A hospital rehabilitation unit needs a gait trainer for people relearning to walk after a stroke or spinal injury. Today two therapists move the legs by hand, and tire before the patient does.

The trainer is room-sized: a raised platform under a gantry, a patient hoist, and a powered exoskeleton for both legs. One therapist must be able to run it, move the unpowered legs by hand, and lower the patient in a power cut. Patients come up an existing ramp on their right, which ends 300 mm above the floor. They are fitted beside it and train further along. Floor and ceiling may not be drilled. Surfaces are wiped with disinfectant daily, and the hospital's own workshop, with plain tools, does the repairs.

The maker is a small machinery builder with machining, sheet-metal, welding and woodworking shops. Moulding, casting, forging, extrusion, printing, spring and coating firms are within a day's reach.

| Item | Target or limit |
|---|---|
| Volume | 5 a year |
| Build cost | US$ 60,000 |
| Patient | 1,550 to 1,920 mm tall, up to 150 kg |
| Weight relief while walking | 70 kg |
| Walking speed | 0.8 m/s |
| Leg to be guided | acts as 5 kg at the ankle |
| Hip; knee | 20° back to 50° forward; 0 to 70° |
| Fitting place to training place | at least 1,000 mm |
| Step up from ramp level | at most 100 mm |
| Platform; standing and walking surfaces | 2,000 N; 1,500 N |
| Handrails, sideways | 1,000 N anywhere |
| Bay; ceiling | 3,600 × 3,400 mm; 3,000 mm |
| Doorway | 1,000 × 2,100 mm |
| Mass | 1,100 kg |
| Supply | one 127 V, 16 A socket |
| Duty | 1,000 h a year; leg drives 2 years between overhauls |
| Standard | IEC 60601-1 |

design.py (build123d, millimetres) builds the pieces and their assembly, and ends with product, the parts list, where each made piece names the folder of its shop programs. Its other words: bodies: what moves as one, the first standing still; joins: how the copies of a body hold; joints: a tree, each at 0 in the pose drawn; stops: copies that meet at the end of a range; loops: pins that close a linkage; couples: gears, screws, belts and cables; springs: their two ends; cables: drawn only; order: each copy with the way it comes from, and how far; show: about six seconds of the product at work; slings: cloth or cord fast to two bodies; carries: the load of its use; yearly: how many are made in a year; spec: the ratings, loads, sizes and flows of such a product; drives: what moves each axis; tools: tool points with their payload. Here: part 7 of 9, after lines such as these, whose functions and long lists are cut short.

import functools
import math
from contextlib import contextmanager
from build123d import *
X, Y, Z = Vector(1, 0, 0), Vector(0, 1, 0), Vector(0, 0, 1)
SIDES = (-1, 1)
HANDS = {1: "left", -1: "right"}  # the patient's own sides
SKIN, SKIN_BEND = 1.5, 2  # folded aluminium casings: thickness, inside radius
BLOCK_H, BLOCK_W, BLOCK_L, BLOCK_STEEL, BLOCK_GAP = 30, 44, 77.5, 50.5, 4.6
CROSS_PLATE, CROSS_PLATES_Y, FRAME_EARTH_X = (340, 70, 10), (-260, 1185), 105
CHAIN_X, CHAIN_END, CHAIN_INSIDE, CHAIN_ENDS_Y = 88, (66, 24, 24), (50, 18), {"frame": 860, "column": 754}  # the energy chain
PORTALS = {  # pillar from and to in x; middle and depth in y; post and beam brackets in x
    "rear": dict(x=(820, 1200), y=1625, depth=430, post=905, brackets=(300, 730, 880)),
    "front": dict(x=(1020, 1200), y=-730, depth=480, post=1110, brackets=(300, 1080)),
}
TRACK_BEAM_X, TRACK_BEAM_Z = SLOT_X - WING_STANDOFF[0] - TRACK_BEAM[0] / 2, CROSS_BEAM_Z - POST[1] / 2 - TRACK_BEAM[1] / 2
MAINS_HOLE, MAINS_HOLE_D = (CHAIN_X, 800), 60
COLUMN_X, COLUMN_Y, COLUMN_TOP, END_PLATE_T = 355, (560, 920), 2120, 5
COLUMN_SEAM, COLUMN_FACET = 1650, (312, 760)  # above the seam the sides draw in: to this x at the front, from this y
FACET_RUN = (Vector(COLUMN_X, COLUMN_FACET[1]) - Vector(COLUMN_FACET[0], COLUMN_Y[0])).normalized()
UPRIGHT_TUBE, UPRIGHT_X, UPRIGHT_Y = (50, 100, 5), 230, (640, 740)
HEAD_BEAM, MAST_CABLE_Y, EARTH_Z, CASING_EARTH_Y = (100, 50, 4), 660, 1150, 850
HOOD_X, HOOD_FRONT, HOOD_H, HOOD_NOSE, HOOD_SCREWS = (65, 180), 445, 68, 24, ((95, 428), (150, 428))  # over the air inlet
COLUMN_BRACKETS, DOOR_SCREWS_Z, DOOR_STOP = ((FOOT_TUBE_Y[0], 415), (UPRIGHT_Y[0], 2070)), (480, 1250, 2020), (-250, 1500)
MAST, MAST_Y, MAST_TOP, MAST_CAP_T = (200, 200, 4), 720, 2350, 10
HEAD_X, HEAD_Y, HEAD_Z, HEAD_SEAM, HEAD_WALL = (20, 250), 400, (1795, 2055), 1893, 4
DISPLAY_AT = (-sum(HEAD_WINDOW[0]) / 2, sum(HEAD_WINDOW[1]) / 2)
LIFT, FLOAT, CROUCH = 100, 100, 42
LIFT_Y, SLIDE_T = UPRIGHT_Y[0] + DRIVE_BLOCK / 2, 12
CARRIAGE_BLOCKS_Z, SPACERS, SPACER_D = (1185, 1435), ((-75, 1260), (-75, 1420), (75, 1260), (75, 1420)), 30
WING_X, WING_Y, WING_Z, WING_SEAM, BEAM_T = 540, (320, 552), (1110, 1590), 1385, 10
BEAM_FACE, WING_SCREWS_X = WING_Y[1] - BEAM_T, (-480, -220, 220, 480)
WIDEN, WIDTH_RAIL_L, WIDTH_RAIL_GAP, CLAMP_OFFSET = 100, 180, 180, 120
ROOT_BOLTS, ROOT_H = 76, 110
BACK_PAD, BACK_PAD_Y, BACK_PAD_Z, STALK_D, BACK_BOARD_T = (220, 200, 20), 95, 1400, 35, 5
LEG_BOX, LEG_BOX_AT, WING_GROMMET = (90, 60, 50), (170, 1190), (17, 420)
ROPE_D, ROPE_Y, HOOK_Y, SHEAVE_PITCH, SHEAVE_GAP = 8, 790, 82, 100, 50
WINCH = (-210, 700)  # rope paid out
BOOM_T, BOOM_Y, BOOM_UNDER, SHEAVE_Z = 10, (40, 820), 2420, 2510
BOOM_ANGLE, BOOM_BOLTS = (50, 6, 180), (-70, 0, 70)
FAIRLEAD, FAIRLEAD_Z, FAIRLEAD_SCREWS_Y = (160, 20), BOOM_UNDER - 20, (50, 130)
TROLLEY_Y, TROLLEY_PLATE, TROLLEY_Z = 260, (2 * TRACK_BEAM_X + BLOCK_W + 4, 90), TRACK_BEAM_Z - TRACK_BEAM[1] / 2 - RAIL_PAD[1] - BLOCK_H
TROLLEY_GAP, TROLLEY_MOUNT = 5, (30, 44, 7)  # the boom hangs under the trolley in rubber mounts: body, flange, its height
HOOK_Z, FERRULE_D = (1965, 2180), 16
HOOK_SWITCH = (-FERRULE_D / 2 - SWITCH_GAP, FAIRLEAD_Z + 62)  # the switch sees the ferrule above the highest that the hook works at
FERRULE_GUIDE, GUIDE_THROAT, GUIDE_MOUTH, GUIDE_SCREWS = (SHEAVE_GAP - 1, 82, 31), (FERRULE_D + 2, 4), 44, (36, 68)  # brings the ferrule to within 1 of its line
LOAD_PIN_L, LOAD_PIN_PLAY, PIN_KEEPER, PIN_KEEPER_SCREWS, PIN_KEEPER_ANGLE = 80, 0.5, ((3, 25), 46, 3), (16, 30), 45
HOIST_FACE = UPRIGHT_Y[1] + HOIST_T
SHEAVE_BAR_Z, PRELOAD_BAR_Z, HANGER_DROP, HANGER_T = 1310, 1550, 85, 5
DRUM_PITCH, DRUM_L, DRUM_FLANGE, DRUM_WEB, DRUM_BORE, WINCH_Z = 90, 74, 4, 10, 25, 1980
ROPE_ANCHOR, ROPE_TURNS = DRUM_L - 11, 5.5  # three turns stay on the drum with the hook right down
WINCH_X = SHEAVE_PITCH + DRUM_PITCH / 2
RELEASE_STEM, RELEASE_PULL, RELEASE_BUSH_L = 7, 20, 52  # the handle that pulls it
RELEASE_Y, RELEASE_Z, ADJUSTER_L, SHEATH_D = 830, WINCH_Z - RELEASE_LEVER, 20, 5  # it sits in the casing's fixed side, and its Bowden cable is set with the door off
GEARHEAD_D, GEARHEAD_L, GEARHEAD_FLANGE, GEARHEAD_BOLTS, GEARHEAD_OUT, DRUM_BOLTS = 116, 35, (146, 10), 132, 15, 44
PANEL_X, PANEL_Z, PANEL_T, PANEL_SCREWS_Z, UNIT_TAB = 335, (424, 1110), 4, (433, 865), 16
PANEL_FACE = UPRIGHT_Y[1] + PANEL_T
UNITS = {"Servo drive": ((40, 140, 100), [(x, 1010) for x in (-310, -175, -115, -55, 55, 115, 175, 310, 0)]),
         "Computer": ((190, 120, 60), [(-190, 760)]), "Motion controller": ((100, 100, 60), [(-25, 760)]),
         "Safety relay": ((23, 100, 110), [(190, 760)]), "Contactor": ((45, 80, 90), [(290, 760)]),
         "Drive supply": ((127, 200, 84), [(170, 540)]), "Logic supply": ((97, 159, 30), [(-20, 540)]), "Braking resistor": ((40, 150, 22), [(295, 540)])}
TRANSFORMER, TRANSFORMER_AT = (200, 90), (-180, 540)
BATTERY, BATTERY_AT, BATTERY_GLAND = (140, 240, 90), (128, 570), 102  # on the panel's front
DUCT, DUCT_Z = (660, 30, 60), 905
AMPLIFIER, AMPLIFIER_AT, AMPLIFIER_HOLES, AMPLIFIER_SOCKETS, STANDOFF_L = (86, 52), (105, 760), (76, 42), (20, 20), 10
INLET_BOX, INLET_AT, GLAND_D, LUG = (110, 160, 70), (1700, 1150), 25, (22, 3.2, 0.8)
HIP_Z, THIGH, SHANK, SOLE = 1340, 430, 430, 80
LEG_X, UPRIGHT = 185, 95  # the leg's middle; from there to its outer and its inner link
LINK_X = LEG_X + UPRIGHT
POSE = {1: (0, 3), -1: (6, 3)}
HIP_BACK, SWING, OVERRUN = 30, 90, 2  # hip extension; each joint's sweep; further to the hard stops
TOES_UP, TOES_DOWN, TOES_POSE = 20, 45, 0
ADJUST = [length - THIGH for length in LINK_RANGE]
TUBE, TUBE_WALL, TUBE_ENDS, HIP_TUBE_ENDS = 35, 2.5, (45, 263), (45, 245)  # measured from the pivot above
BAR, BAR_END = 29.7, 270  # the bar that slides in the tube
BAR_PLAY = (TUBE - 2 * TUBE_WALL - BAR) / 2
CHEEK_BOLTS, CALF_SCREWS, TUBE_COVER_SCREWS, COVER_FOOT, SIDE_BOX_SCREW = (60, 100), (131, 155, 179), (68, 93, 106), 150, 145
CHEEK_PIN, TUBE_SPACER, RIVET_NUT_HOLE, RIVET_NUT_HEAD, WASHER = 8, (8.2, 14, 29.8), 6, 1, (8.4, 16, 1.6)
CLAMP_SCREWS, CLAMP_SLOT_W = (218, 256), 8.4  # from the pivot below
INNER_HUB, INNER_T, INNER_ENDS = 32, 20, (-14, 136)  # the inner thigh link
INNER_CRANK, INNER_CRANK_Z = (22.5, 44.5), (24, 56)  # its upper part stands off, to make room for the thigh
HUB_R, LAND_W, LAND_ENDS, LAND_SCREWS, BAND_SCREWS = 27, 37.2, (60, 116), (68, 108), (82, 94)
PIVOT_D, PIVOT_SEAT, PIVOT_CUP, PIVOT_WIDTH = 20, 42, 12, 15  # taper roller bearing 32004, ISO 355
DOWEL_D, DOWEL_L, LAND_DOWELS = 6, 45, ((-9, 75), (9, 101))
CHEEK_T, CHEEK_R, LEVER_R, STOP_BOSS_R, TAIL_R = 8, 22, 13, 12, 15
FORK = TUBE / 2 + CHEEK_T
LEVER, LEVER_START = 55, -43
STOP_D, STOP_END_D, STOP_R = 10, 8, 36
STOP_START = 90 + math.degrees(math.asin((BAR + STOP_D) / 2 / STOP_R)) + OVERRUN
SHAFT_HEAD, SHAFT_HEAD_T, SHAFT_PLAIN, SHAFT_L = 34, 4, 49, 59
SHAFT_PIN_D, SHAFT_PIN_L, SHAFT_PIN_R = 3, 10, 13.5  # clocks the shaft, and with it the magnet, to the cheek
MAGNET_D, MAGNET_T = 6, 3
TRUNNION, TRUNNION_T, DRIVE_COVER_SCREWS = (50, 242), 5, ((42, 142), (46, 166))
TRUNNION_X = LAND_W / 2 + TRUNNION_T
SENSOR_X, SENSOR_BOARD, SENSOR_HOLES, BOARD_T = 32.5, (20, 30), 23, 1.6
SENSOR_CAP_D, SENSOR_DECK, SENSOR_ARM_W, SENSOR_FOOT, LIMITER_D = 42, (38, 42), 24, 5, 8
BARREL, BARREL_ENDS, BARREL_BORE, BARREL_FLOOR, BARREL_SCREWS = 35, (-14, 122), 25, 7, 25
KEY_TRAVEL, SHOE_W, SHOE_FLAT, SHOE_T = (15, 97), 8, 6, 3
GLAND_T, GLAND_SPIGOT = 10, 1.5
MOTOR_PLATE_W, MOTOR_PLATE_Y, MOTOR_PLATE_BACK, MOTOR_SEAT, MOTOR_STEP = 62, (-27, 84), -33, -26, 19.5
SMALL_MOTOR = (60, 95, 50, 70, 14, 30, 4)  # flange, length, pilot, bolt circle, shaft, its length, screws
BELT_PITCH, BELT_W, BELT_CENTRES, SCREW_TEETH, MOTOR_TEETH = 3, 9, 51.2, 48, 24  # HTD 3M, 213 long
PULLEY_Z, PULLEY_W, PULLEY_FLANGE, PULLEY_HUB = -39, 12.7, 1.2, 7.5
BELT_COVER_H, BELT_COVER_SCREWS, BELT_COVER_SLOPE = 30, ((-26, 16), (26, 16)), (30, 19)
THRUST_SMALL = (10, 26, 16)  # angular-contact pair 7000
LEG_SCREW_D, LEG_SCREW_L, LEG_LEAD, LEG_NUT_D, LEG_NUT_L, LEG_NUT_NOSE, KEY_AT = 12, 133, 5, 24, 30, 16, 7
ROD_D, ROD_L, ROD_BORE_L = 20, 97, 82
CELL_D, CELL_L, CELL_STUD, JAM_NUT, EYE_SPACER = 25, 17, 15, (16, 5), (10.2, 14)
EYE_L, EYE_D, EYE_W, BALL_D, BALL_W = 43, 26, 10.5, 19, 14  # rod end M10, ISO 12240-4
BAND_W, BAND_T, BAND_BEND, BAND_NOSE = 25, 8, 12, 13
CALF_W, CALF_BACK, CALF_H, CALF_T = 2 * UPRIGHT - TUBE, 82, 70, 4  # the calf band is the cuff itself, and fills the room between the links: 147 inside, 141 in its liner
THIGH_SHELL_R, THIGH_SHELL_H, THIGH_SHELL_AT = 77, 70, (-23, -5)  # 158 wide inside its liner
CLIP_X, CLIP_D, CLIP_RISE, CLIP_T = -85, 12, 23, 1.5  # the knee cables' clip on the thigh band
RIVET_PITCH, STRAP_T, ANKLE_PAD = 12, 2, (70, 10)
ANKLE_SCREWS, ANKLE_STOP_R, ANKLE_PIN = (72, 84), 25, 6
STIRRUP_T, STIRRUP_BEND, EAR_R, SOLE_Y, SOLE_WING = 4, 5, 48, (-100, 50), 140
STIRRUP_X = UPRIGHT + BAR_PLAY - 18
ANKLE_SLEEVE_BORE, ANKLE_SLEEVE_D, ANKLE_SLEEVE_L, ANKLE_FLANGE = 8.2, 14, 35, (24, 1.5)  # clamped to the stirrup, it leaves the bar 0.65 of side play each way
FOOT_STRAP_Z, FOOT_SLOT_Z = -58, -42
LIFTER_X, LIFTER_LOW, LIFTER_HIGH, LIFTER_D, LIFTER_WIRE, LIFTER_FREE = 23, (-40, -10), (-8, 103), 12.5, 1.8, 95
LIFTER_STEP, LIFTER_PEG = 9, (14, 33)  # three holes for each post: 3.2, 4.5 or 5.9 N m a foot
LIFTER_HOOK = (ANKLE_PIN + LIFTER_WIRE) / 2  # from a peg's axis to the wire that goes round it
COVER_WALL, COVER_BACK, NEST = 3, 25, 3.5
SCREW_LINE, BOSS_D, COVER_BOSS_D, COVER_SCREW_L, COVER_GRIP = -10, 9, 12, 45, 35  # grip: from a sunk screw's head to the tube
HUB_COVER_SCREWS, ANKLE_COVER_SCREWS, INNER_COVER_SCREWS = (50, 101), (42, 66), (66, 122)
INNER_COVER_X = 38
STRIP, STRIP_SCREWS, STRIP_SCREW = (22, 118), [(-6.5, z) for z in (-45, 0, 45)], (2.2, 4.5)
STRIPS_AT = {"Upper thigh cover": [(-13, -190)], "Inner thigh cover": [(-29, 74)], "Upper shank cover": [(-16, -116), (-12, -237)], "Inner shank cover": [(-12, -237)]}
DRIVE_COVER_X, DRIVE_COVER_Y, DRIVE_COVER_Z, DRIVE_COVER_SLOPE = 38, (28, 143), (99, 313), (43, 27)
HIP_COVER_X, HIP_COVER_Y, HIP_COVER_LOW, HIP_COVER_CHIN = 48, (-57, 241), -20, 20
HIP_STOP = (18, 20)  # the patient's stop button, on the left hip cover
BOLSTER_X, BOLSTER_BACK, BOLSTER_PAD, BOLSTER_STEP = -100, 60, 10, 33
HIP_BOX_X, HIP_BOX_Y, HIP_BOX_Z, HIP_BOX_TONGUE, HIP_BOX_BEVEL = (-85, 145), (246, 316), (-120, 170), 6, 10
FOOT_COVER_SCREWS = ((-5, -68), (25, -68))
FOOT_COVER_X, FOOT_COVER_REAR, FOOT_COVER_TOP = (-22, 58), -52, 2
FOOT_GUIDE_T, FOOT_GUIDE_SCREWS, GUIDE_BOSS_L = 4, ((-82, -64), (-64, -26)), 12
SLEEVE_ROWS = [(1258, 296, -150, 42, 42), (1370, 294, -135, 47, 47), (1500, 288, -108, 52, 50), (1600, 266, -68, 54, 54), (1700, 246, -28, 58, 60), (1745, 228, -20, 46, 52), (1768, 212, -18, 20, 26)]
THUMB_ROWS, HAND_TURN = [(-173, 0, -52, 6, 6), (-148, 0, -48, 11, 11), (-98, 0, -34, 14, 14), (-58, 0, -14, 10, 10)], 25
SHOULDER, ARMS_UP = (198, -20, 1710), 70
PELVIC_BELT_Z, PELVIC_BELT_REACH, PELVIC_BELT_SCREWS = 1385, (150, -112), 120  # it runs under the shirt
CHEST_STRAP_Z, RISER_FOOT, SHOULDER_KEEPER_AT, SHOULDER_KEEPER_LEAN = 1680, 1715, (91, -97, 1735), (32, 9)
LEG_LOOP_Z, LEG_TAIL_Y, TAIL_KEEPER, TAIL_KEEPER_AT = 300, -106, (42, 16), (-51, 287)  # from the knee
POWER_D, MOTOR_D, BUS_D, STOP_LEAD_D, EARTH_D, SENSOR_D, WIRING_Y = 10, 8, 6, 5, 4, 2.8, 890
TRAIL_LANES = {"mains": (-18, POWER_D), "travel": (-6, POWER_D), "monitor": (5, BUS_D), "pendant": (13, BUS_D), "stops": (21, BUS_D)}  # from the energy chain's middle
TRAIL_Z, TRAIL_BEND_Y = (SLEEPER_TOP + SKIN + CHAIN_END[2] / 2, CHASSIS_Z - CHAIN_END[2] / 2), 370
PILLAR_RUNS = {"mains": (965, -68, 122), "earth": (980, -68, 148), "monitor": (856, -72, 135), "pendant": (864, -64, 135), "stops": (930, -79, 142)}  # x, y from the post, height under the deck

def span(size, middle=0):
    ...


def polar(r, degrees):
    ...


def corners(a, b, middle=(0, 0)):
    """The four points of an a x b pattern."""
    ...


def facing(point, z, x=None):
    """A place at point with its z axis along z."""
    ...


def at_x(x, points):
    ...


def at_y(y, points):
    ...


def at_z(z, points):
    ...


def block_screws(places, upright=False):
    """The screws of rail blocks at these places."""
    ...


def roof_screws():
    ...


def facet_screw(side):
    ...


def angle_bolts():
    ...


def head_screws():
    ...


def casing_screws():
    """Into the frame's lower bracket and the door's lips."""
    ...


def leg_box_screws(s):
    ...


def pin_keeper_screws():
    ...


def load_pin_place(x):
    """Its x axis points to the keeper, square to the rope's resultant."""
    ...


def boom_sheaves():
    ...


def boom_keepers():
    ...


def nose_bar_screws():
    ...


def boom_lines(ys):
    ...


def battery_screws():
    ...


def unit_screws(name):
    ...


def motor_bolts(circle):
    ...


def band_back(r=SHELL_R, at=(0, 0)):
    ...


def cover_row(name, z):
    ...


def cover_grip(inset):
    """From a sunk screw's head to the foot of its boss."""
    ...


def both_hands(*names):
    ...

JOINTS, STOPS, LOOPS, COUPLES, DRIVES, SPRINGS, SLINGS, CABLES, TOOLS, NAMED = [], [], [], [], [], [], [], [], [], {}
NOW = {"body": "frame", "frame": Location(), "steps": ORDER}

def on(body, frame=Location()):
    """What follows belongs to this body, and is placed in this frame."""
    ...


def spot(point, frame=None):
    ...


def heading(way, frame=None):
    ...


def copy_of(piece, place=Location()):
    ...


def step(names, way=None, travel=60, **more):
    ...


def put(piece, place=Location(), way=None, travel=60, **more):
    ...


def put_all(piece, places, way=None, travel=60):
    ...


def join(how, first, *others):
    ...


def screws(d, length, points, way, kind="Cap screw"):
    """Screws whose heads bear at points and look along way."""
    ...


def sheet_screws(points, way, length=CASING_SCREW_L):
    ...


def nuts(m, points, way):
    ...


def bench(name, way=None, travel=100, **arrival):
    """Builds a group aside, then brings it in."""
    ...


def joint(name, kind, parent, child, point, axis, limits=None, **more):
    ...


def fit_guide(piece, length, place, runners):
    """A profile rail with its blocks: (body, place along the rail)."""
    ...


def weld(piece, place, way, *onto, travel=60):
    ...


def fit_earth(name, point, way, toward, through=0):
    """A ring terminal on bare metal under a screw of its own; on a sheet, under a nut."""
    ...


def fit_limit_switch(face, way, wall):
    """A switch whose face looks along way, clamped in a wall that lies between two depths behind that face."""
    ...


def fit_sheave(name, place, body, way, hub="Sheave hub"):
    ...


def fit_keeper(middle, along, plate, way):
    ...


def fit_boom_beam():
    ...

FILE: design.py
def build_boom():
    on("column")
    cap, outside = MAST_TOP + MAST_CAP_T, SHEAVE_GAP / 2 + BOOM_T
    with bench("boom", -Y, 300):
        put("Fairlead", Pos(0, 0, FAIRLEAD_Z))
        put("Nose bar", Pos(0, nose_bar_screws()[0][1], 0), -Z)
        screws(5, 30, at_z(BOOM_UNDER, nose_bar_screws()), Z)
        put("Ferrule guide", Pos(0, HOOK_Y, FAIRLEAD_Z + FAIRLEAD[1]), Z)
        screws(6, 40, at_z(FAIRLEAD_Z + FAIRLEAD[1] + FERRULE_GUIDE[2], corners(*GUIDE_SCREWS, (0, HOOK_Y))), Z)
        put_all("Boom plate", [Pos(x, 0, 0) for x in span(SHEAVE_GAP + BOOM_T)], Z)
        screws(5, 30, at_z(FAIRLEAD_Z, boom_lines(FAIRLEAD_SCREWS_Y)), -Z)
        front, rear = boom_sheaves()
        fit_sheave("front sheave", facing((0, *front), X), "column", Z, "Load pin hub")
        fit_sheave("rear sheave", facing((0, *rear), X), "column", Z)
        put("Load pin", load_pin_place(outside), X, 95)
        put("Pin keeper", keeper := load_pin_place(-outside), (0, *polar(1, PIN_KEEPER_ANGLE)), 20)
        screws(5, 12, [spot(p, keeper) for p in at_z(-PIN_KEEPER[2], pin_keeper_screws())], -X)
        x, z = HOOK_SWITCH
        fit_limit_switch((x, HOOK_Y, z), X, (x + SHEAVE_GAP / 2, x + outside))
        screws(12, 90, [(outside, *rear)], X)
        nuts(12, [(-outside, *rear)], -X)
        for point in at_x(0, boom_keepers()):
            fit_keeper(Vector(point), X, BOOM_T, Z)
        for s in SIDES:
            put("Boom angle", Pos(s * outside, MAST_Y, cap) * Rot(0, 0, 90 - 90 * s), X * s)
            screws(8, 20, [(s * (outside + BOOM_ANGLE[1]), MAST_Y + y, cap + 30) for y in BOOM_BOLTS], X * s)
        with bench("trolley", Z):
            join("press", put("Trolley plate", Pos(0, TROLLEY_Y, TROLLEY_Z)), *put_all("Trolley mount", [Pos(*p) for p in at_z(TROLLEY_Z, boom_lines([TROLLEY_Y]))], Z))
        screws(6, 40, at_z(TROLLEY_Z + TROLLEY_MOUNT[2], boom_lines([TROLLEY_Y])), Z)  # set last so that they bear, and the gantry carries the patient
    screws(8, 20, [(x, MAST_Y + y, cap + BOOM_ANGLE[1]) for x, y in angle_bolts()], Z)
    screws(5, 16, at_z(TROLLEY_Z - BOOM_T, block_screws([(x, TROLLEY_Y) for x in span(2 * TRACK_BEAM_X)], True)), -Z)
    fit_boom_beam()
    on("hook")
    NAMED["hook"] = put("Hook", Pos(0, HOOK_Y, HOOK_Z[1]), -Z)
    joint("rope", "cord", "column", "hook", (0, HOOK_Y, SHEAVE_Z), -Z, WINCH)
    TOOLS.append({"on": NAMED["hook"], "at": [0, HOOK_Y, HOOK_Z[0]], "payload_kg": 150})


def build_panel():
    on("column")
    with bench("electrical panel", Y, 200):
        panel = put("Electrical panel")
        posts = corners(*AMPLIFIER_HOLES, AMPLIFIER_AT)
        join("press", panel, *put_all("Standoff", [facing(p, Y) for p in at_y(UPRIGHT_Y[1], posts)], -Y, 15))
        put("Amplifier board", facing(at_y(UPRIGHT_Y[1] + STANDOFF_L, [AMPLIFIER_AT])[0], Y), Y)
        screws(3, 8, at_y(UPRIGHT_Y[1] + STANDOFF_L + BOARD_T, posts), Y)
        for name, (_, places) in UNITS.items():
            put_all(name, [Pos(*p) for p in at_y(PANEL_FACE, places)], Y)
            screws(4, 6, at_y(PANEL_FACE + 2, unit_screws(name)), Y)
        put("Buffer battery", Pos(BATTERY_AT[0], UPRIGHT_Y[1], BATTERY_AT[1]) * Rot(0, 0, 180), -Y)
        screws(4, 6, at_y(UPRIGHT_Y[1] - 2, battery_screws()), -Y)
        put("Terminal rail", Pos(0, PANEL_FACE, DUCT_Z) * Rot(0, 90, 0), Y, 110)
        screws(4, 6, [(x, PANEL_FACE + 2, DUCT_Z) for x in span(DUCT[0] - UNIT_TAB)], Y)
        put("Transformer", facing(at_y(PANEL_FACE, [TRANSFORMER_AT])[0], Y), Y)
        screws(8, 110, at_y(PANEL_FACE + TRANSFORMER[1], [TRANSFORMER_AT]), Y)
        nuts(8, at_y(UPRIGHT_Y[1], [TRANSFORMER_AT]), -Y)
    screws(5, 12, [(s * UPRIGHT_X, PANEL_FACE, z) for s in SIDES for z in PANEL_SCREWS_Z], Y)
    fit_earth("column", (UPRIGHT_X, UPRIGHT_Y[1], EARTH_Z), Y, X)


def fit_stop_button(point, way, wall=SKIN):
    step([copy_of("Stop button", facing(point, way))], way)
    put("Stop button nut", facing(Vector(point) - way * wall, -way), -way, 50)


def fit_brake_release():
    point = Vector(COLUMN_X, RELEASE_Y, RELEASE_Z)
    on("release handle")
    handle = copy_of("Release handle", facing(point, X))
    on("column")
    put("Cable adjuster", facing((WINCH_X, HOIST_FACE, RELEASE_Z), Y), Y)
    pair = step([copy_of("Release bush", facing(point, X)), handle], X)
    put("Stop button nut", facing(point - X * SKIN, -X), -X)
    joint("brake release", "slide", "column", "release handle", point, X, (0, RELEASE_PULL), holds_by="hand")  # let go, the brake's springs draw it back
    STOPS.extend({"joint": "brake release", "at": end, "between": pair} for end in (0, RELEASE_PULL))


def clad_column():
    on("column")
    front, back = COLUMN_Y
    with bench("column casing", -Y, 400):
        lower = put("Column casing")
        weld("Upper column casing", Location(), Z, lower, *[weld("Column shoulder", Pos(0, 0, COLUMN_SEAM - SKIN / 2) * Rot(0, 90 - 90 * s, 0), Z, lower) for s in SIDES])
        put("Grommet", facing((DISPLAY_AT[0], front, DISPLAY_AT[1]), Y), -Y)
        with bench("display shell", -Y):
            join("glue", put("Upper head right"), put("Status display", Pos(DISPLAY_AT[0], HEAD_Y + HEAD_WALL, DISPLAY_AT[1]), Y, 170))
        for piece in ("Upper head left", "Head spine", *both_hands("Lower head"), "Inlet hood"):
            put(piece, way=-Y, travel=170)
        sheet_screws(at_y(front + SKIN, [*head_screws(), *HOOD_SCREWS]), Y)
    put("Column roof", Pos(0, 0, COLUMN_TOP), Z, 270)
    screws(4, 6, at_z(COLUMN_TOP + SKIN, roof_screws()), Z)
    fit_brake_release()
    fit_earth("casing", (COLUMN_X - SKIN, CASING_EARTH_Y, EARTH_Z), -X, -Z, SKIN)
    with bench("column door", Y):
        put("Column door")
        fit_earth("door", (0, back - SKIN, EARTH_Z), -Y, -Z, SKIN)
        fit_stop_button(at_y(back, [DOOR_STOP])[0], Y)
    for s in SIDES:
        sheet_screws(at_x(s * COLUMN_X, casing_screws()), X * s)
        sheet_screws([facet_screw(s)], (s * FACET_RUN.Y, -FACET_RUN.X, 0))


def build_pelvis():
    on("pelvis")
    slide_face, board = BEAM_FACE - BLOCK_H - SLIDE_T, BACK_PAD_Y + BACK_PAD[2]
    put_all("Beam spacer", [facing(p, Y) for p in at_y(WING_Y[1], SPACERS)], -Y)
    with bench("pelvis beam", -Y):
        beam = put("Pelvis beam")
        put("Back stalk", facing((0, BEAM_FACE, HIP_Z), -Y), -Y)
        screws(10, 30, [(0, WING_Y[1], HIP_Z)], Y, "Button screw")
    screws(10, 70, at_y(BEAM_FACE, SPACERS), -Y)
    for s in SIDES:
        body = leg_bodies(s)[0]
        on("pelvis")
        put("Leg junction box", Pos(s * LEG_BOX_AT[0], BEAM_FACE, LEG_BOX_AT[1]) * Rot(0, 0, 180), -Y)
        screws(4, 10, at_y(BEAM_FACE - 2, leg_box_screws(s)), -Y, "Button screw")
        for z in span(WIDTH_RAIL_GAP, HIP_Z):
            fit_guide("Width rail", WIDTH_RAIL_L, facing((s * (LINK_X + WIDEN / 2), BEAM_FACE, z), -Y, X * s), [(body, -WIDEN / 2)])
        on(body, Pos(s * LINK_X, 0, HIP_Z))
        with bench(f"{HANDS[s]} hip slide", -Y):
            put("Hip slide", Pos(0, slide_face, 0) * Rot(0, 90 - 90 * s, 0))
            put("Arm root", Pos(-s * BAR_PLAY, 0, 0), -Y)
            screws(8, 30, [(-s * BAR_PLAY, slide_face + SLIDE_T, z) for z in span(ROOT_BOLTS)], Y)
        screws(5, 18, at_y(slide_face, block_screws([(0, z) for z in span(WIDTH_RAIL_GAP)])), -Y)
        put("Clamp sleeve", facing((s * CLAMP_OFFSET, BEAM_FACE, 0), -Y), X * s)
        knob = put("Star knob", facing((s * CLAMP_OFFSET, WING_Y[1], 0), Y), Y)
        joint(f"{HANDS[s]} hip width", "slide", "pelvis", body, (0, BEAM_FACE - BLOCK_H, WIDTH_RAIL_GAP / 2), X * s, (0, WIDEN), holds_by=[knob, beam])
        STOPS.extend({"joint": f"{HANDS[s]} hip width", "at": end, "between": [knob, beam]} for end in (0, WIDEN))
        with bench(f"{HANDS[s]} leg", -Y):
            build_leg(s)
        on(body, Pos(s * (LINK_X - 2 * BAR_PLAY), 0, HIP_Z))
        screws(8, 20, [(s * TUBE / 2, THIGH - r, 0) for r in CHEEK_BOLTS], X * s)
    on("pelvis")
    with bench("lower wing casing", -Z, 290):
        put("Lower wing casing")
        put_all("Grommet", [Pos(s * WING_GROMMET[0], WING_GROMMET[1], WING_Z[0]) for s in SIDES], -Z)
    put("Upper wing casing", path=[[0, 0, 150], [0, -260, 0]])
    for s, z in zip(SIDES, WING_Z):
        screws(4, 10, [(x, WING_Y[1] - BEAM_T / 2, z) for x in WING_SCREWS_X], Z * s, "Button screw")
    plate = put("Back board", Pos(0, board, HIP_Z), -Y)
    screws(10, 30, [(0, board, HIP_Z)], -Y, "Button screw")
    NAMED["back pad"] = join("glue", put("Back pad", Pos(0, BACK_PAD_Y, HIP_Z), -Y), plate)


# ---------------------------------------------------------------- assembly of the legs

def fit_bearing(stem, place, fixed, turning, way, travel=40):
    """A bearing whose outer ring belongs to one body and its inner ring to another."""
    frame = NOW["frame"]
    on(turning, frame)
    inner = copy_of(f"{stem} inner", place)
    on(fixed, frame)
    return step([copy_of(f"{stem} outer", place), inner], way, travel)


def build_actuator(name, frame, length, lever_body):
    """Motor, 2:1 belt, ball screw, rod, load cell and rod end, at a length between pins."""
    barrel, rod, screw, rotor = (f"{name} {part}" for part in ("actuator", "rod", "screw", "rotor"))
    shoulder, nose = BARREL_ENDS
    belt_z, rod_z = PULLEY_Z - PULLEY_W / 2, length - EYE_L - JAM_NUT[1] - CELL_L - ROD_L
    set_z = (PULLEY_W + PULLEY_HUB) / 2
    on(barrel, frame)
    put("Motor plate")
    fit_bearing("Small thrust", Pos(0, 0, shoulder - THRUST_SMALL[2]), barrel, screw, Z)
    put("Barrel", way=Z)
    screws(4, 30, at_z(MOTOR_PLATE_BACK, corners(BARREL_SCREWS, BARREL_SCREWS)), -Z)
    with bench(f"{name} screw and rod", Z, 200):
        on(screw, frame)
        spindle = copy_of("Leg screw", Pos(0, 0, shoulder))
        on(rod, frame)
        nut = copy_of("Leg ball nut", Pos(0, 0, rod_z - LEG_NUT_L))
        step([spindle, nut])
        put("Push rod", Pos(0, 0, rod_z), Z, 100)
    key_z = rod_z - LEG_NUT_L + KEY_AT
    put("Key shoe", facing((0, 0.5 - LEG_NUT_D / 2, key_z), -Y), -Y, 20)
    screws(3, 8, [(0, 0.5 - LEG_NUT_D / 2 - SHOE_T, key_z)], -Y)
    on(screw, frame)
    put("Small lock nut", facing((0, 0, shoulder - THRUST_SMALL[2]), -Z), -Z)
    large = put("Screw pulley", facing((0, 0, belt_z), -Z), -Z)
    put("Set screw", facing((8.5, 0, belt_z - set_z), X), X, 20)
    on(barrel, frame)
    gland = put("Rod gland", Pos(0, 0, nose), Z, 130)
    screws(4, 20, at_z(nose + GLAND_T, corners(BARREL_SCREWS, BARREL_SCREWS)), Z, "Button screw")
    join("press", put("Rod wiper", Pos(0, 0, nose + GLAND_T - 3), Z, 120), gland)
    seat = facing((0, BELT_CENTRES, MOTOR_SEAT), -Z)
    stator = copy_of("Leg motor", seat)
    on(rotor, frame)
    shaft = copy_of("Leg motor rotor", seat)
    step([stator, shaft], Z, 250)
    small = put("Motor pulley", Pos(0, BELT_CENTRES, belt_z), -Z)
    put("Set screw", facing((SMALL_MOTOR[4] / 2 + 4.5, BELT_CENTRES, belt_z + set_z), X), X, 30)
    on(barrel, frame)
    flange = [(u, v + BELT_CENTRES) for u, v in motor_bolts(SMALL_MOTOR[3])]
    screws(4, 20, at_z(MOTOR_SEAT + 7, flange), Z, "Button screw")
    nuts(4, at_z(MOTOR_PLATE_BACK, flange), -Z)
    belt = put("Belt", Pos(0, 0, belt_z), in_place="wound")  # it is endless, and is walked over the flanges with the motor slid in
    put("Belt cover", Pos(0, 0, MOTOR_PLATE_BACK), -Z)
    screws(3, 35, at_z(MOTOR_PLATE_BACK - BELT_COVER_H, BELT_COVER_SCREWS), -Z)
    on(rod, frame)
    put("Load cell", Pos(0, 0, rod_z + ROD_L), Z)
    put("Jam nut", Pos(0, 0, rod_z + ROD_L + CELL_L), Z)
    eye = copy_of("Rod end", Pos(0, 0, length))
    on(lever_body, frame)
    step([eye, copy_of("Rod end ball", facing((0, 0, length), X))], Z)
    joint(rod, "slide", barrel, rod, (0, 0, nose), Z, [z - key_z for z in KEY_TRAVEL])
    joint(screw, "hinge", barrel, screw, (0, 0, shoulder), Z)
    joint(rotor, "hinge", barrel, rotor, (0, BELT_CENTRES, MOTOR_SEAT), Z)
    COUPLES.append({"follows": screw, "drive": rod, "ratio": -360 / LEG_LEAD, "between": [spindle, nut], "unit": True})
    COUPLES.append({"follows": rotor, "drive": screw, "between": [small, large], "belt": belt})
    # 0.48 N m x 2 x 2 pi x 0.9 / 5 mm = 1085 N, and 2600 N at the drive's limit of 2.4 times that; 5000 rpm give 217 degrees a second.
    # The lever is 41 at full extension, 55 in the middle and 35 at full flexion, where the peak is 91 N m; the load cell caps it at 100 elsewhere.
    DRIVES.append({"joint": name, "by": [stator, shaft], "rated": 50, "peak": 90, "speed": 212, "brake": False})
    NAMED[name] = (frame, rod_z + ROD_L + CELL_L / 2)


def actuator_place(frame, turn):
    reach = Vector(0, *polar(LEVER, LEVER_START + turn)) - Vector(0, *TRUNNION)
    return frame * facing((0, *TRUNNION), reach.normalized(), -X), reach.length


def build_module(name, frame, turn, parent, child):
    """Hub, pivot bearings and actuator of one hip or knee."""
    on(parent, frame)
    hub = join("press", put("Joint hub"), *put_all("Hub dowel", [facing(p, X) for p in at_x(-DOWEL_L / 2, LAND_DOWELS)], X))
    for s in SIDES:
        seat = facing((s * (TUBE / 2 - PIVOT_WIDTH), 0, 0), X * s)
        on(child, frame)
        cone = copy_of("Pivot cone", seat)
        on(parent, frame)
        step([join("press", copy_of("Pivot cup", seat), hub), cone], X * s)
    joint(f"{name} actuator", "hinge", parent, f"{name} actuator", (0, *TRUNNION), X)
    for s in SIDES:
        with bench(f"{name} trunnion plate {HANDS[s]}", X * s):
            plate = put("Trunnion plate", Pos(s * (LAND_W + TRUNNION_T) / 2, 0, 0))
            join("press", put("Trunnion bush", facing((s * LAND_W / 2, *TRUNNION), X * -s), X * -s), plate)
        screws(6, 20, [(s * TRUNNION_X, 0, z) for z in LAND_SCREWS], X * s)
    with bench(f"{name} actuator", Y, 200):
        build_actuator(name, *actuator_place(frame, turn), child)
    on(f"{name} actuator", frame)
    for s in SIDES:
        put("Trunnion screw", facing((s * BARREL / 2, *TRUNNION), X * s), X * s)
    return hub


def link_tube(far):
    """With the rivet nuts for its cover, and the spacers that the cheek pins clamp through."""
    tube = put("Link tube", Rot(0, 0, 90 - 90 * far))
    join("crimp", tube, *put_all("Rivet nut", [facing((far * SCREW_LINE, -TUBE / 2, -r), -Y) for r in TUBE_COVER_SCREWS], -Y, 20))
    for r in CHEEK_BOLTS[::-1]:
        put("Tube spacer", facing((-TUBE_SPACER[2] / 2, 0, -r), X), Z, 80)
    return tube


def pin_cheeks(far):
    """Fitted screws in reamed holes carry the joint's torque in shear."""
    put_all("Cheek pin", [facing((far * (50 - FORK), 0, -r), X * -far) for r in CHEEK_BOLTS], X * -far, 70)
    nuts(6, [(far * FORK, 0, -r) for r in CHEEK_BOLTS], X * far)


def fit_fork(cheek_piece, cheek_frame, link_frame, body, far):
    """A link tube bolted between two cheeks; far is the side of its clamp slot."""
    on(body, link_frame)
    tube = link_tube(far)
    for s in SIDES:
        on(body, cheek_frame)
        put(cheek_piece, Pos(s * (TUBE + CHEEK_T) / 2, 0, 0), X * s)
    on(body, link_frame)
    pin_cheeks(far)
    return tube


def close_joint(name, frame, turn, out, parent, child, cheek_piece, link_frame, far):
    """Brings the next link's fork onto a module, and fits shaft, lever pin and encoder; out is the module's outer side."""
    turned_frame = frame * Rot(turn, 0, 0)
    lever = polar(LEVER, LEVER_START)
    on(child, turned_frame)
    for s in SIDES:
        put("Eye spacer", facing((s * BALL_W / 2, *lever), X * s), X * s)
    cheeks = {-1: put(cheek_piece, Pos(-(TUBE + CHEEK_T) / 2, 0, 0), -X)}
    put("Stop pin", facing((0, *polar(STOP_R, STOP_START)), X), X)
    away = heading(X)
    on(child, link_frame)
    with bench(f"{name} link", X * away[0], 60):
        tube = link_tube(far)
    on(child, turned_frame)
    cheeks[1] = put(cheek_piece, Pos((TUBE + CHEEK_T) / 2, 0, 0), X)
    join("press", put("Shaft pin", facing((out * (FORK + SHAFT_HEAD_T - SHAFT_PIN_L), SHAFT_PIN_R, 0), X * out), X * out, 20), cheeks[out])
    shaft = put("Pivot shaft", facing((out * FORK, 0, 0), X * out), X * out, 80)
    put("Pivot nut", facing((-out * FORK, 0, 0), X * -out), X * -out)
    join("glue", put("Magnet", facing((out * (FORK + SHAFT_HEAD_T - MAGNET_T), 0, 0), X * out), X * out), shaft)  # north toward the pin, which keeps the sensor's wrap out of the sweep
    screws(10, 65, [(-out * FORK, *lever)], X * -out)
    nuts(10, [(out * FORK, *lever)], X * out)
    LOOPS.append({"between": [f"{name} rod", child], "at": spot((0, *lever)), "axis": heading(X)})
    on(child, link_frame)
    pin_cheeks(far)
    on(parent, frame * Rot(0, 0, 90 - 90 * out))
    with bench(f"{name} encoder", X):
        arm = join("press", put("Encoder arm"), *put_all("Compression limiter", [facing((TRUNNION_X, 0, z), X) for z in BAND_SCREWS], -X, 15))
        put("Encoder board", facing((SENSOR_X + BOARD_T, 0, 0), -X), -X)
        screws(*STRIP_SCREW, [(SENSOR_X, 0, z) for z in span(SENSOR_HOLES)], -X, "Tapping screw")
    return tube, arm


@contextmanager
def cuff_bench(name, piece, place, back, at=(0, 0)):
    """A band with its strap; what lines it is added about the cuff's middle."""
    body, frame = NOW["body"], NOW["frame"]
    with bench(name, Y, 150):
        on(body, frame * place)
        band = put(piece)
        on(body, frame * place * Pos(*at))
        put("Cuff strap", Pos(0, back, 0) * Rot(0, 180, 0), Y)
        yield band
    on(body, frame)


def strap_fixings(y):
    return [(0, y, z) for z in span(RIVET_PITCH)]


def fit_thigh_cuff(name, place):
    back = band_back(THIGH_SHELL_R)
    with cuff_bench(name, "Thigh band", place, back, THIGH_SHELL_AT):
        shell = put("Thigh shell", way=-Y, travel=110)  # screwed, so that it can be changed for another size
        screws(4, 20, strap_fixings(THIGH_SHELL_R), -Y, "Button screw")
        nuts(4, strap_fixings(back + STRAP_T), Y)
        join("glue", put("Thigh liner", way=-Y, travel=110), shell)


def fit_calf_cuff(name, place):
    with cuff_bench(name, "Calf band", place, CALF_BACK) as band:
        put_all("Stirrup rivet", [facing(p, -Y) for p in strap_fixings(CALF_BACK - CALF_T)], -Y, 20)
        join("glue", put("Cuff liner", way=-Y, travel=110), band)


def fit_ankle_band(name, place):
    inside = band_back() - BAND_T
    with cuff_bench(name, "Ankle band", place, band_back()) as band:
        screws(4, 16, strap_fixings(inside), -Y)
        nuts(4, strap_fixings(band_back() + STRAP_T), Y)
        join("glue", put("Ankle pad", Pos(0, inside, 0), -Y, 90), band)


def fit_cover(piece, hand, heights, seat=TUBE / 2 + RIVET_NUT_HEAD, inset=0):
    put(f"{piece} {HANDS[hand]}", way=-Y, travel=120)
    screws(4, COVER_SCREW_L, [(hand * SCREW_LINE, -seat - cover_grip(inset), z) for z in heights], -Y, "Button screw")
    for u, middle in STRIPS_AT.get(piece, ()):
        front = cover_row(piece, middle)[1]
        put("Cover strip", Pos(hand * u, -front, middle) * Rot(0, 90 - 90 * hand, 0), -Y, 20)
        screws(*STRIP_SCREW, [(hand * (u + x), -front - SKIN, middle + z) for x, z in STRIP_SCREWS], -Y, "Tapping screw")


def clamp_screws(points, way):
    washers = put_all("Clamp washer", [facing(p, way) for p in points], way, 20)
    return washers, screws(8, 25, [Vector(p) + way * WASHER[2] for p in points], way)


def telescope(name, parent, child, tube, far, first=()):
    """Two screws pull the bar against the tube's slotted wall; the slot's ends stop it."""
    washers, clamps = clamp_screws([(far * (BAR / 2 + TUBE_WALL), 0, z) for z in CLAMP_SCREWS], X * far)
    if name:
        joint(name, "slide", parent, child, (0, 0, CLAMP_SCREWS[0]), -Z, ADJUST, holds_by=[washers[0], tube], after=dict(first, lift=ADJUST[1]))
        STOPS.extend({"joint": name, "at": end, "between": [clamp, tube]} for end, clamp in zip(ADJUST, clamps[::-1]))


def leg_frames(s):
    """Hip, thigh, knee, shank, ankle and foot, each at its pivot in the middle of the leg."""
    hip_angle, knee_angle = POSE[s]
    hip = Pos(s * LEG_X, 0, HIP_Z)
    thigh = hip * Rot(-hip_angle, 0, 0)
    knee = thigh * Pos(0, 0, -THIGH)
    shank = knee * Rot(knee_angle, 0, 0)
    ankle = shank * Pos(0, 0, -SHANK)
    return hip, thigh, knee, shank, ankle, ankle * Rot(-TOES_POSE, 0, 0)


def leg_bodies(s):
    return [f"{HANDS[s]} {part}" for part in ("hip beam", "upper thigh", "lower thigh", "upper shank", "lower shank", "foot")]

def build_leg(s):
    hand, (hip_angle, knee_angle) = HANDS[s], POSE[s]
    beam, upper_thigh, lower_thigh, upper_shank, lower_shank, foot = leg_bodies(s)
    hip, thigh, knee, shank, ankle, sole = leg_frames(s)
    link = lambda frame, side, shift=0: frame * Pos(side * (UPRIGHT + shift), 0, 0)
    hip, thigh = link(hip, s, -BAR_PLAY), link(thigh, s, -BAR_PLAY)
    hip_module = hip * facing((0, 0, 0), Y, -X)
    tube_screws = [-r for r in TUBE_COVER_SCREWS]

    build_module(f"{hand} hip", hip_module, hip_angle + HIP_BACK, beam, upper_thigh)
    on(beam, hip_module)
    put("Hip guard", way=X)
    screws(4, 10, [(side * SCREW_LINE, -BAR / 2 - COVER_WALL, HUB_COVER_SCREWS[0]) for side in SIDES], -Y, "Button screw")
    thigh_tube, _ = close_joint(f"{hand} hip", hip_module, hip_angle + HIP_BACK, -s, beam, upper_thigh, "Hip cheek", thigh, s)
    on(beam, hip)
    screws(5, 60, [(s * (TRUNNION_X + SENSOR_FOOT), y, 0) for y in BAND_SCREWS], X * s)
    nuts(5, [(-s * TRUNNION_X, y, 0) for y in BAND_SCREWS], X * -s)
    joint(f"{hand} hip", "hinge", beam, upper_thigh, (0, 0, 0), -X, (-HIP_BACK - hip_angle, SWING - HIP_BACK - hip_angle), after={"lift": LIFT, f"{hand} arm": ARMS_UP})
    on(beam, hip * Pos(-s * BAR_PLAY, 0, 0))
    arm_tube = put("Hip tube", facing((0, THIGH, 0), Y, X * s), Y, 130)
    join("crimp", arm_tube, put("Rivet nut", facing((s * SCREW_LINE, THIGH - SIDE_BOX_SCREW, -TUBE / 2), -Z), -Z, 20))
    clamp_screws([(s * TUBE / 2, y, 0) for y in CLAMP_SCREWS], X * s)

    on(lower_thigh, link(knee, s))
    with bench(f"{hand} knee module", -Z, 200):
        build_module(f"{hand} knee", link(knee, s), knee_angle, lower_thigh, upper_shank)
    on(lower_thigh, link(knee, s))
    telescope(f"{hand} thigh length", upper_thigh, lower_thigh, thigh_tube, s, {f"{hand} hip width": WIDEN})
    shank_tubes = {}
    shank_tubes[s], arm = close_joint(f"{hand} knee", link(knee, s), knee_angle, s, lower_thigh, upper_shank, "Knee cheek", link(shank, s), s)
    on(lower_thigh, link(knee, s))
    joint(f"{hand} knee", "hinge", lower_thigh, upper_shank, (0, 0, 0), X, (-knee_angle, SWING - knee_angle), after={"lift": LIFT})
    join("glue", put("Encoder plug", facing((s * SENSOR_DECK[1], 0, 0), X * s), X * s), arm)
    on(lower_thigh, knee)
    fit_thigh_cuff(f"{hand} thigh cuff", Pos(0, 0, sum(BAND_SCREWS) / 2) * Rot(0, 90 - 90 * s, 0))
    clip = Vector(s * CLIP_X, band_back(THIGH_SHELL_R, THIGH_SHELL_AT), sum(BAND_SCREWS) / 2)
    put("Cable clip", Pos(clip), Y, 20)
    screws(4, 10, [clip + Y * CLIP_T], Y, "Button screw")
    screws(5, 60, [(s * (UPRIGHT + TRUNNION_X + SENSOR_FOOT), 0, z) for z in BAND_SCREWS], X * s)

    on(lower_thigh, link(knee, -s))
    with bench(f"{hand} inner link", X * -s):
        inner = put("Inner thigh link", Rot(0, 0, 90 + 90 * s))
        for side in SIDES:
            join("press", put("Knee bush", facing((side * INNER_HUB / 2, 0, 0), X * side), X * side), inner)
        with bench(f"{hand} inner fork", -Z):
            shank_tubes[-s] = fit_fork("Inner cheek", link(shank, -s), link(shank, -s), upper_shank, -s)
        put("Knee pin", facing((s * (FORK - 50), 0, 0), X * s), X * s, 80)
        nuts(8, [(-s * FORK, 0, 0)], X * -s)  # run up to the cheek only: the hinge keeps its end play
    on(lower_thigh, link(knee, -s))
    screws(5, 30, [(-s * INNER_CRANK[1], 0, z) for z in BAND_SCREWS], X * -s)
    on(upper_shank, shank)
    fit_calf_cuff(f"{hand} calf cuff", Pos(0, 0, -CALF_SCREWS[1]) * Rot(0, 90 - 90 * s, 0))
    for side in SIDES:
        screws(4, 6, [(side * (CALF_W / 2 + TUBE_WALL), 0, -r) for r in CALF_SCREWS], X * side)

    ankle_bars = {}
    for side in SIDES:
        on(lower_shank, link(ankle, side, BAR_PLAY))
        with bench(f"{hand} ankle bar {HANDS[side]}", -Z, 150):
            bar = put("Ankle bar")
            for face in SIDES:
                join("press", put("Ankle bush", facing((face * BAR / 2, 0, 0), X * face), X * face), bar)
        ankle_bars[side] = bar
        telescope(f"{hand} shank length" if side == s else None, upper_shank, lower_shank, shank_tubes[side], side)
    on(lower_shank, ankle)
    fit_ankle_band(f"{hand} ankle band", Pos(0, 0, sum(ANKLE_SCREWS) / 2))
    for side in SIDES:
        screws(5, 35, [(side * (UPRIGHT + BAR_PLAY + BAR / 2), 0, z) for z in ANKLE_SCREWS], X * side)
    on(foot, sole)
    inside = STIRRUP_X - STIRRUP_T
    for side in SIDES:
        put("Ankle sleeve", facing((side * STIRRUP_X, 0, 0), X * side), X * -side)
    with bench(f"{hand} stirrup", -Z, 80):
        stirrup = NAMED[foot] = put("Stirrup")
        join("glue", put("Stirrup tread", Pos(0, 0, -SOLE - STIRRUP_T), -Z), stirrup)
        put("Cuff strap", facing((-s * inside, 0, FOOT_STRAP_Z), Y * s, Z), X * s)
        put_all("Stirrup rivet", [facing((-s * STIRRUP_X, y, FOOT_STRAP_Z), X * -s) for y in span(RIVET_PITCH)], X * -s, 20)
    for side in SIDES:
        on(foot, sole)
        put("Clamp washer", facing((side * (STIRRUP_X + ANKLE_SLEEVE_L), 0, 0), X * side), X * side, 20)
        screws(8, 50, [(side * (STIRRUP_X + ANKLE_SLEEVE_L + WASHER[2]), 0, 0)], X * side)
        nuts(8, [(side * inside, 0, 0)], X * -side)
        put("Lifter peg", facing((side * STIRRUP_X, *LIFTER_LOW), X * side), X * side, 20)
        screws(5, 16, [(side * inside, *LIFTER_LOW)], X * -side)
        low = Vector(spot((side * (UPRIGHT + BAR_PLAY + LIFTER_X), *LIFTER_LOW)))
        on(lower_shank, link(ankle, side, BAR_PLAY))
        pin = join("press", put("Ankle stop", facing((side * (13 - BAR / 2), 0, ANKLE_STOP_R), X * -side), X * -side, 30), ankle_bars[side])
        high = Vector(spot((side * LIFTER_X, *LIFTER_HIGH)))
        on(lower_shank)
        way = (low - high).normalized()
        spring = put("Lifter spring", facing(high - way * LIFTER_HOOK, way, X.cross(way)), X * side)
        SPRINGS.append({"copy": spring, "from": [lower_shank, list(high - way * LIFTER_HOOK)], "to": [foot, list(low + way * LIFTER_HOOK)]})
        on(lower_shank, link(ankle, side, BAR_PLAY))
        put("Lifter post", facing((side * BAR / 2, *LIFTER_HIGH), X * side), X * side)
        on(foot, sole)
        put("Lifter post", facing((side * (STIRRUP_X + LIFTER_PEG[1]), *LIFTER_LOW), X * side), X * side)
    ends = (-TOES_DOWN - TOES_POSE, TOES_UP - TOES_POSE)
    joint(f"{hand} ankle", "hinge", lower_shank, foot, (s * UPRIGHT, 0, 0), -X, ends, holds_by="load", after={"lift": LIFT, f"{hand} arm": ARMS_UP, f"{hand} hip": 15})
    STOPS.extend({"joint": f"{hand} ankle", "at": end, "between": [pin, stirrup]} for end in ends)
    TOOLS.append({"on": stirrup, "at": spot((0, 0, 0)), "payload_kg": 5})

    for side in SIDES:
        on(foot, link(sole, side))
        with bench(f"{hand} foot bracket {HANDS[side]}", -Y, 130):
            fence = FOOT_COVER_X[0] - GUIDE_BOSS_L
            put(f"Foot cover {HANDS[side]}")
            put("Foot guide", Pos(side * (fence - FOOT_GUIDE_T / 2), 0, 0), X * -side, 20)
            sheet_screws(at_x(side * (fence - FOOT_GUIDE_T), FOOT_GUIDE_SCREWS), X * -side)
        sheet_screws([(side * x, y, -SOLE - STIRRUP_T) for x, y in FOOT_COVER_SCREWS], -Z)
        on(lower_shank, link(ankle, side, BAR_PLAY))
        fit_cover("Lower shank cover" if side == s else "Inner ankle cover", side, ANKLE_COVER_SCREWS, BAR / 2, NEST)
        on(upper_shank, link(shank, side))
        fit_cover("Upper shank cover" if side == s else "Inner shank cover", side, tube_screws[side != s:])
    on(lower_thigh, link(knee, -s, INNER_COVER_X))
    fit_cover("Inner thigh cover", -s, INNER_COVER_SCREWS, INNER_T / 2)
    on(lower_thigh, link(knee, s))
    fit_cover("Lower thigh cover", s, HUB_COVER_SCREWS, BAR / 2, NEST)
    put("Knee drive cover", way=Y, travel=125)
    for side in SIDES:
        screws(4, 20, at_x(side * DRIVE_COVER_X, DRIVE_COVER_SCREWS), X * side, "Button screw")
    on(upper_thigh, thigh)
    fit_cover("Upper thigh cover", s, tube_screws[1:])
    on(beam, hip)
    if s > 0:
        with bench("hip cover and stop button", Z, 200):
            cover = put("Hip cover left")
            fit_stop_button((*HIP_STOP, DRIVE_COVER_Y[1]), Z, COVER_WALL)
    else:
        cover = put("Hip cover right", way=Z, travel=200)
    for side in SIDES:
        screws(4, 30, [(side * HIP_COVER_X, v, u) for u, v in DRIVE_COVER_SCREWS], X * side)
    join("glue", put("Waist pad", Pos(s * (BOLSTER_X - BOLSTER_PAD / 2), 0, 0), X * -s), cover)
    on(beam, hip * Pos(-s * BAR_PLAY, 0, 0))
    put(f"Side box {hand}", way=Y, travel=160)
    screws(4, 16, [(s * SCREW_LINE, THIGH - SIDE_BOX_SCREW, -TUBE / 2 - HIP_BOX_TONGUE)], -Z)


def seat_mannequin():
    on("pelvis")
    parts = [copy_of(piece) for piece in ("Mannequin torso", "Mannequin head")]
    harness = [copy_of(piece) for piece in (*both_hands("Shoulder strap"), "Chest strap", "Chest buckle", "Riser")]
    SLINGS.append([join("sew", harness[-1], *harness[:2]), "pelvis", "hook"])
    for s in SIDES:
        hand = HANDS[s]
        _, _, lower_thigh, upper_shank, lower_shank, foot = leg_bodies(s)
        _, _, knee, shank, ankle, sole = leg_frames(s)
        on(f"{hand} arm")
        z, x, y, _, _ = SLEEVE_ROWS[0]
        parts += [copy_of(f"Mannequin arm {hand}"), copy_of("Mannequin hand", Pos(s * x, y, z) * Rot(0, 0, -s * HAND_TURN))]
        joint(f"{hand} arm", "hinge", "pelvis", f"{hand} arm", (s * SHOULDER[0], *SHOULDER[1:]), -X, slack=True)
        on(lower_thigh, knee)
        parts.append(copy_of(f"Mannequin thigh {hand}"))
        harness.append(copy_of(f"Leg strap {hand}"))
        harness.append(join("sew", copy_of("Tail keeper", Pos(s * TAIL_KEEPER_AT[0], LEG_TAIL_Y, TAIL_KEEPER_AT[1])), harness[-1]))
        on("pelvis")
        (x, y, z), (back, out) = SHOULDER_KEEPER_AT, SHOULDER_KEEPER_LEAN
        harness.append(join("sew", copy_of("Tail keeper", Pos(s * x, y, z) * Rot(0, 0, s * out) * Rot(-back, 0, 0)), f"Shoulder strap {hand}-1"))
        harness.append(join("sew", copy_of(f"Hip strap {hand}"), f"Shoulder strap {hand}-1", f"Leg strap {hand}-1"))
        SLINGS.append([harness[-1], "pelvis", lower_thigh])
        on(upper_shank, shank)
        parts.append(copy_of("Mannequin shank"))
        on(lower_shank, ankle)
        parts.append(copy_of("Mannequin ankle"))
        on(foot, sole)
        parts.append(join("rests", copy_of("Mannequin foot"), NAMED[foot]))
    on("pelvis")
    step(parts, (0, *polar(1, 173)), 250)
    put("Pelvic belt", in_place="tied")
    for x in span(PELVIC_BELT_SCREWS):
        seat = facing((x, BACK_PAD_Y + BACK_PAD[2] + BACK_BOARD_T + STRAP_T, PELVIC_BELT_Z), Y)
        step([copy_of("Cap screw M4x6", seat)], path=[[0, 40, 0], [0, 0, 250], [math.copysign(600, x), 0, 0]])
    for strap in harness:
        step([strap], -Y) if strap.startswith(("Chest buckle", "Tail keeper")) else step([strap], in_place="tied")


# ---------------------------------------------------------------- rope and cables

def via(body, *points, frame=Location(), bend=None):
    return [(body, Vector(spot(point, frame)), bend) for point in points]


def cable(d, stops, finish="black rubber"):
    """A cable along straight runs between stops (body, point, bend radius), with its corners rounded."""
    runs = [b[1] - a[1] for a, b in zip(stops, stops[1:])]
    through = [(*stops[0][:2], runs[0])]
    for k, ((body, corner, bend), a, b) in enumerate(zip(stops[1:], runs, runs[1:])):
        room = min(a.length * (0.49 if k else 0.95), b.length * (0.49 if k < len(runs) - 2 else 0.95))
        reach = min(room, (bend or 4 * d) * math.tan(math.radians(a.get_angle(b)) / 2))
        through += [(body, corner - a.normalized() * reach, a), (body, corner + b.normalized() * reach, b)]
    through.append((*stops[-1][:2], runs[-1]))
    CABLES.append({"d": d, "finish": finish, "through": [[body, [round(v, 2) for v in point], [round(v, 4) for v in way.normalized()]] for body, point, way in through]})


def terminal(name, k=0, dx=0, dz=0):
    """A socket on the face of a unit of the electrical panel."""
    (_, _, depth), places = {**UNITS, "Terminal rail": (DUCT, [(0, DUCT_Z)]), "Transformer": ((0, *TRANSFORMER), [TRANSFORMER_AT]), "Amplifier board": ((0, 0, STANDOFF_L), [AMPLIFIER_AT]),
                             "Buffer battery": ((0, 0, 12), [(BATTERY_AT[0], BATTERY_AT[1] + BATTERY_GLAND)])}[name]
    return Vector(places[k][0] + dx, PANEL_FACE + depth, places[k][1] + dz)


def lead(socket):
    return via("column", socket, (socket.X, WIRING_Y, socket.Z))


def reeve_rope():
    """8 mm HMPE rope in a polyester jacket, breaking load 30 kN."""
    r, low, (front, _), (rear, _) = SHEAVE_PITCH / 2, SHEAVE_BAR_Z - HANGER_DROP, *boom_sheaves()
    coil = []
    for angle in range(0, round(360 * ROPE_TURNS) + 1, 90):
        u, v = (round(c) for c in polar(1, angle))
        y = HOIST_FACE + GEARHEAD_OUT + ROPE_ANCHOR - ROPE_D * angle / 360
        coil.append(("drum", (WINCH_X + u * DRUM_PITCH / 2, y, WINCH_Z + v * DRUM_PITCH / 2), (-v, 0, u)))
    way = [("column", coil[-1][1], -Z), ("sheave bar", (2 * r, ROPE_Y, low), -Z), ("sheave bar", (r, ROPE_Y, low - r), -X), ("sheave bar", (0, ROPE_Y, low), Z), ("column", (0, ROPE_Y, SHEAVE_Z), Z),
           ("column", (0, rear, SHEAVE_Z + r), -Y), ("column", (0, front, SHEAVE_Z + r), -Y), ("column", (0, HOOK_Y, SHEAVE_Z), -Z)]
    for run in (coil, way, [way[-1], ("hook", (0, HOOK_Y, HOOK_Z[1]), -Z)]):
        CABLES.append({"d": ROPE_D, "finish": "grey fabric", "through": [[body, list(point), list(direction)] for body, point, direction in run]})


def wire_panel():
    rail = lambda x, dz=0: terminal("Terminal rail", dx=x, dz=dz)
    links = [(POWER_D, terminal("Transformer", dx=40, dz=30), terminal("Drive supply", dx=-30, dz=30)), (BUS_D, terminal("Buffer battery", dx=-8), terminal("Logic supply", dz=60)),
             (POWER_D, terminal("Drive supply", dx=40, dz=80), terminal("Buffer battery", dx=3, dz=-6)), (POWER_D, terminal("Buffer battery", dx=3, dz=6), terminal("Contactor", dz=-25)),
             (POWER_D, terminal("Contactor", dz=25), rail(285)),
             (BUS_D, terminal("Braking resistor", dz=60), rail(240)), (BUS_D, terminal("Logic supply", dx=40, dz=60), rail(30)),
             (BUS_D, terminal("Safety relay"), terminal("Contactor")), (BUS_D, terminal("Safety relay", dz=40), rail(200)),
             (BUS_D, terminal("Computer", dz=45), rail(-200)), (BUS_D, terminal("Motion controller", dz=35), rail(-25)),
             (STOP_LEAD_D, terminal("Motion controller", dx=35, dz=35), rail(80)), (STOP_LEAD_D, terminal("Safety relay", dx=-7, dz=30), rail(140)),  # the pendant's raise and lower, and its stop
             (BUS_D, terminal("Computer", dx=75), terminal("Motion controller", dx=-30)), (BUS_D, terminal("Motion controller", dx=10, dz=-28), terminal("Amplifier board", dz=-AMPLIFIER_SOCKETS[1]))]
    links += [(MOTOR_D, rail(0.99 * x, -8), terminal("Servo drive", k, dz=-45)) for k, (x, _) in enumerate(UNITS["Servo drive"][1])]
    for d, a, b in links:
        cable(d, lead(a) + lead(b)[::-1])


def down_pillar(x, y, z, top):
    """From a height in the monitor's pillar down past its post, to a run under the deck."""
    return via("frame", (x, PORTALS["rear"]["y"] + y, top), (x, PORTALS["rear"]["y"] + y, z))


def from_inlet(dy):
    y, z = INLET_AT
    return via("frame", *[(PORTALS["rear"]["x"][1] - depth, y + dy, z) for depth in (12, 100 - 2 * dy)])


def wire_earth():
    rail = lambda x: lead(terminal("Terminal rail", dx=x, dz=8))[::-1]
    x, y, z = PILLAR_RUNS["earth"]
    inlet = via("frame", (FRAME_EARTH_X, PORTALS["rear"]["y"] + y, z)) + (from_inlet(7) + down_pillar(x, y, z, 800))[::-1]
    for stops in (NAMED["frame earth"] + inlet, lead(terminal("Transformer", dz=60)) + via("column", (-140, WIRING_Y + 16, 640), (-140, WIRING_Y + 16, 870)) + rail(-140),
                  NAMED["column earth"] + via("column", (260, WIRING_Y, EARTH_Z)) + rail(260),
                  NAMED["casing earth"] + via("column", (340, WIRING_Y + 16, 1040), (275, WIRING_Y + 16, 960)) + rail(275), NAMED["door earth"] + via("column", (-90, WIRING_Y + 16, 1050), (15, WIRING_Y + 16, 960)) + rail(15)):
        cable(EARTH_D, stops, finish="#7fb52a plastic")


def motor_lead(k):
    return lead(terminal("Servo drive", k, dz=50))


def trail(lane, z):
    """From the panel's wiring plane at height z through the gland and the energy chain."""
    high, hole_y, x = TRAIL_Z[1], MAINS_HOLE[1], CHAIN_X + TRAIL_LANES[lane][0]
    return via("column", (x, WIRING_Y, z), (x, hole_y, z), (x, hole_y, high), bend=30) + chain_loop(x)


def chain_loop(x):
    low, high = TRAIL_Z
    return via("column", (x, TRAIL_BEND_Y, high), bend=75) + via("frame", (x, TRAIL_BEND_Y, low), bend=75)
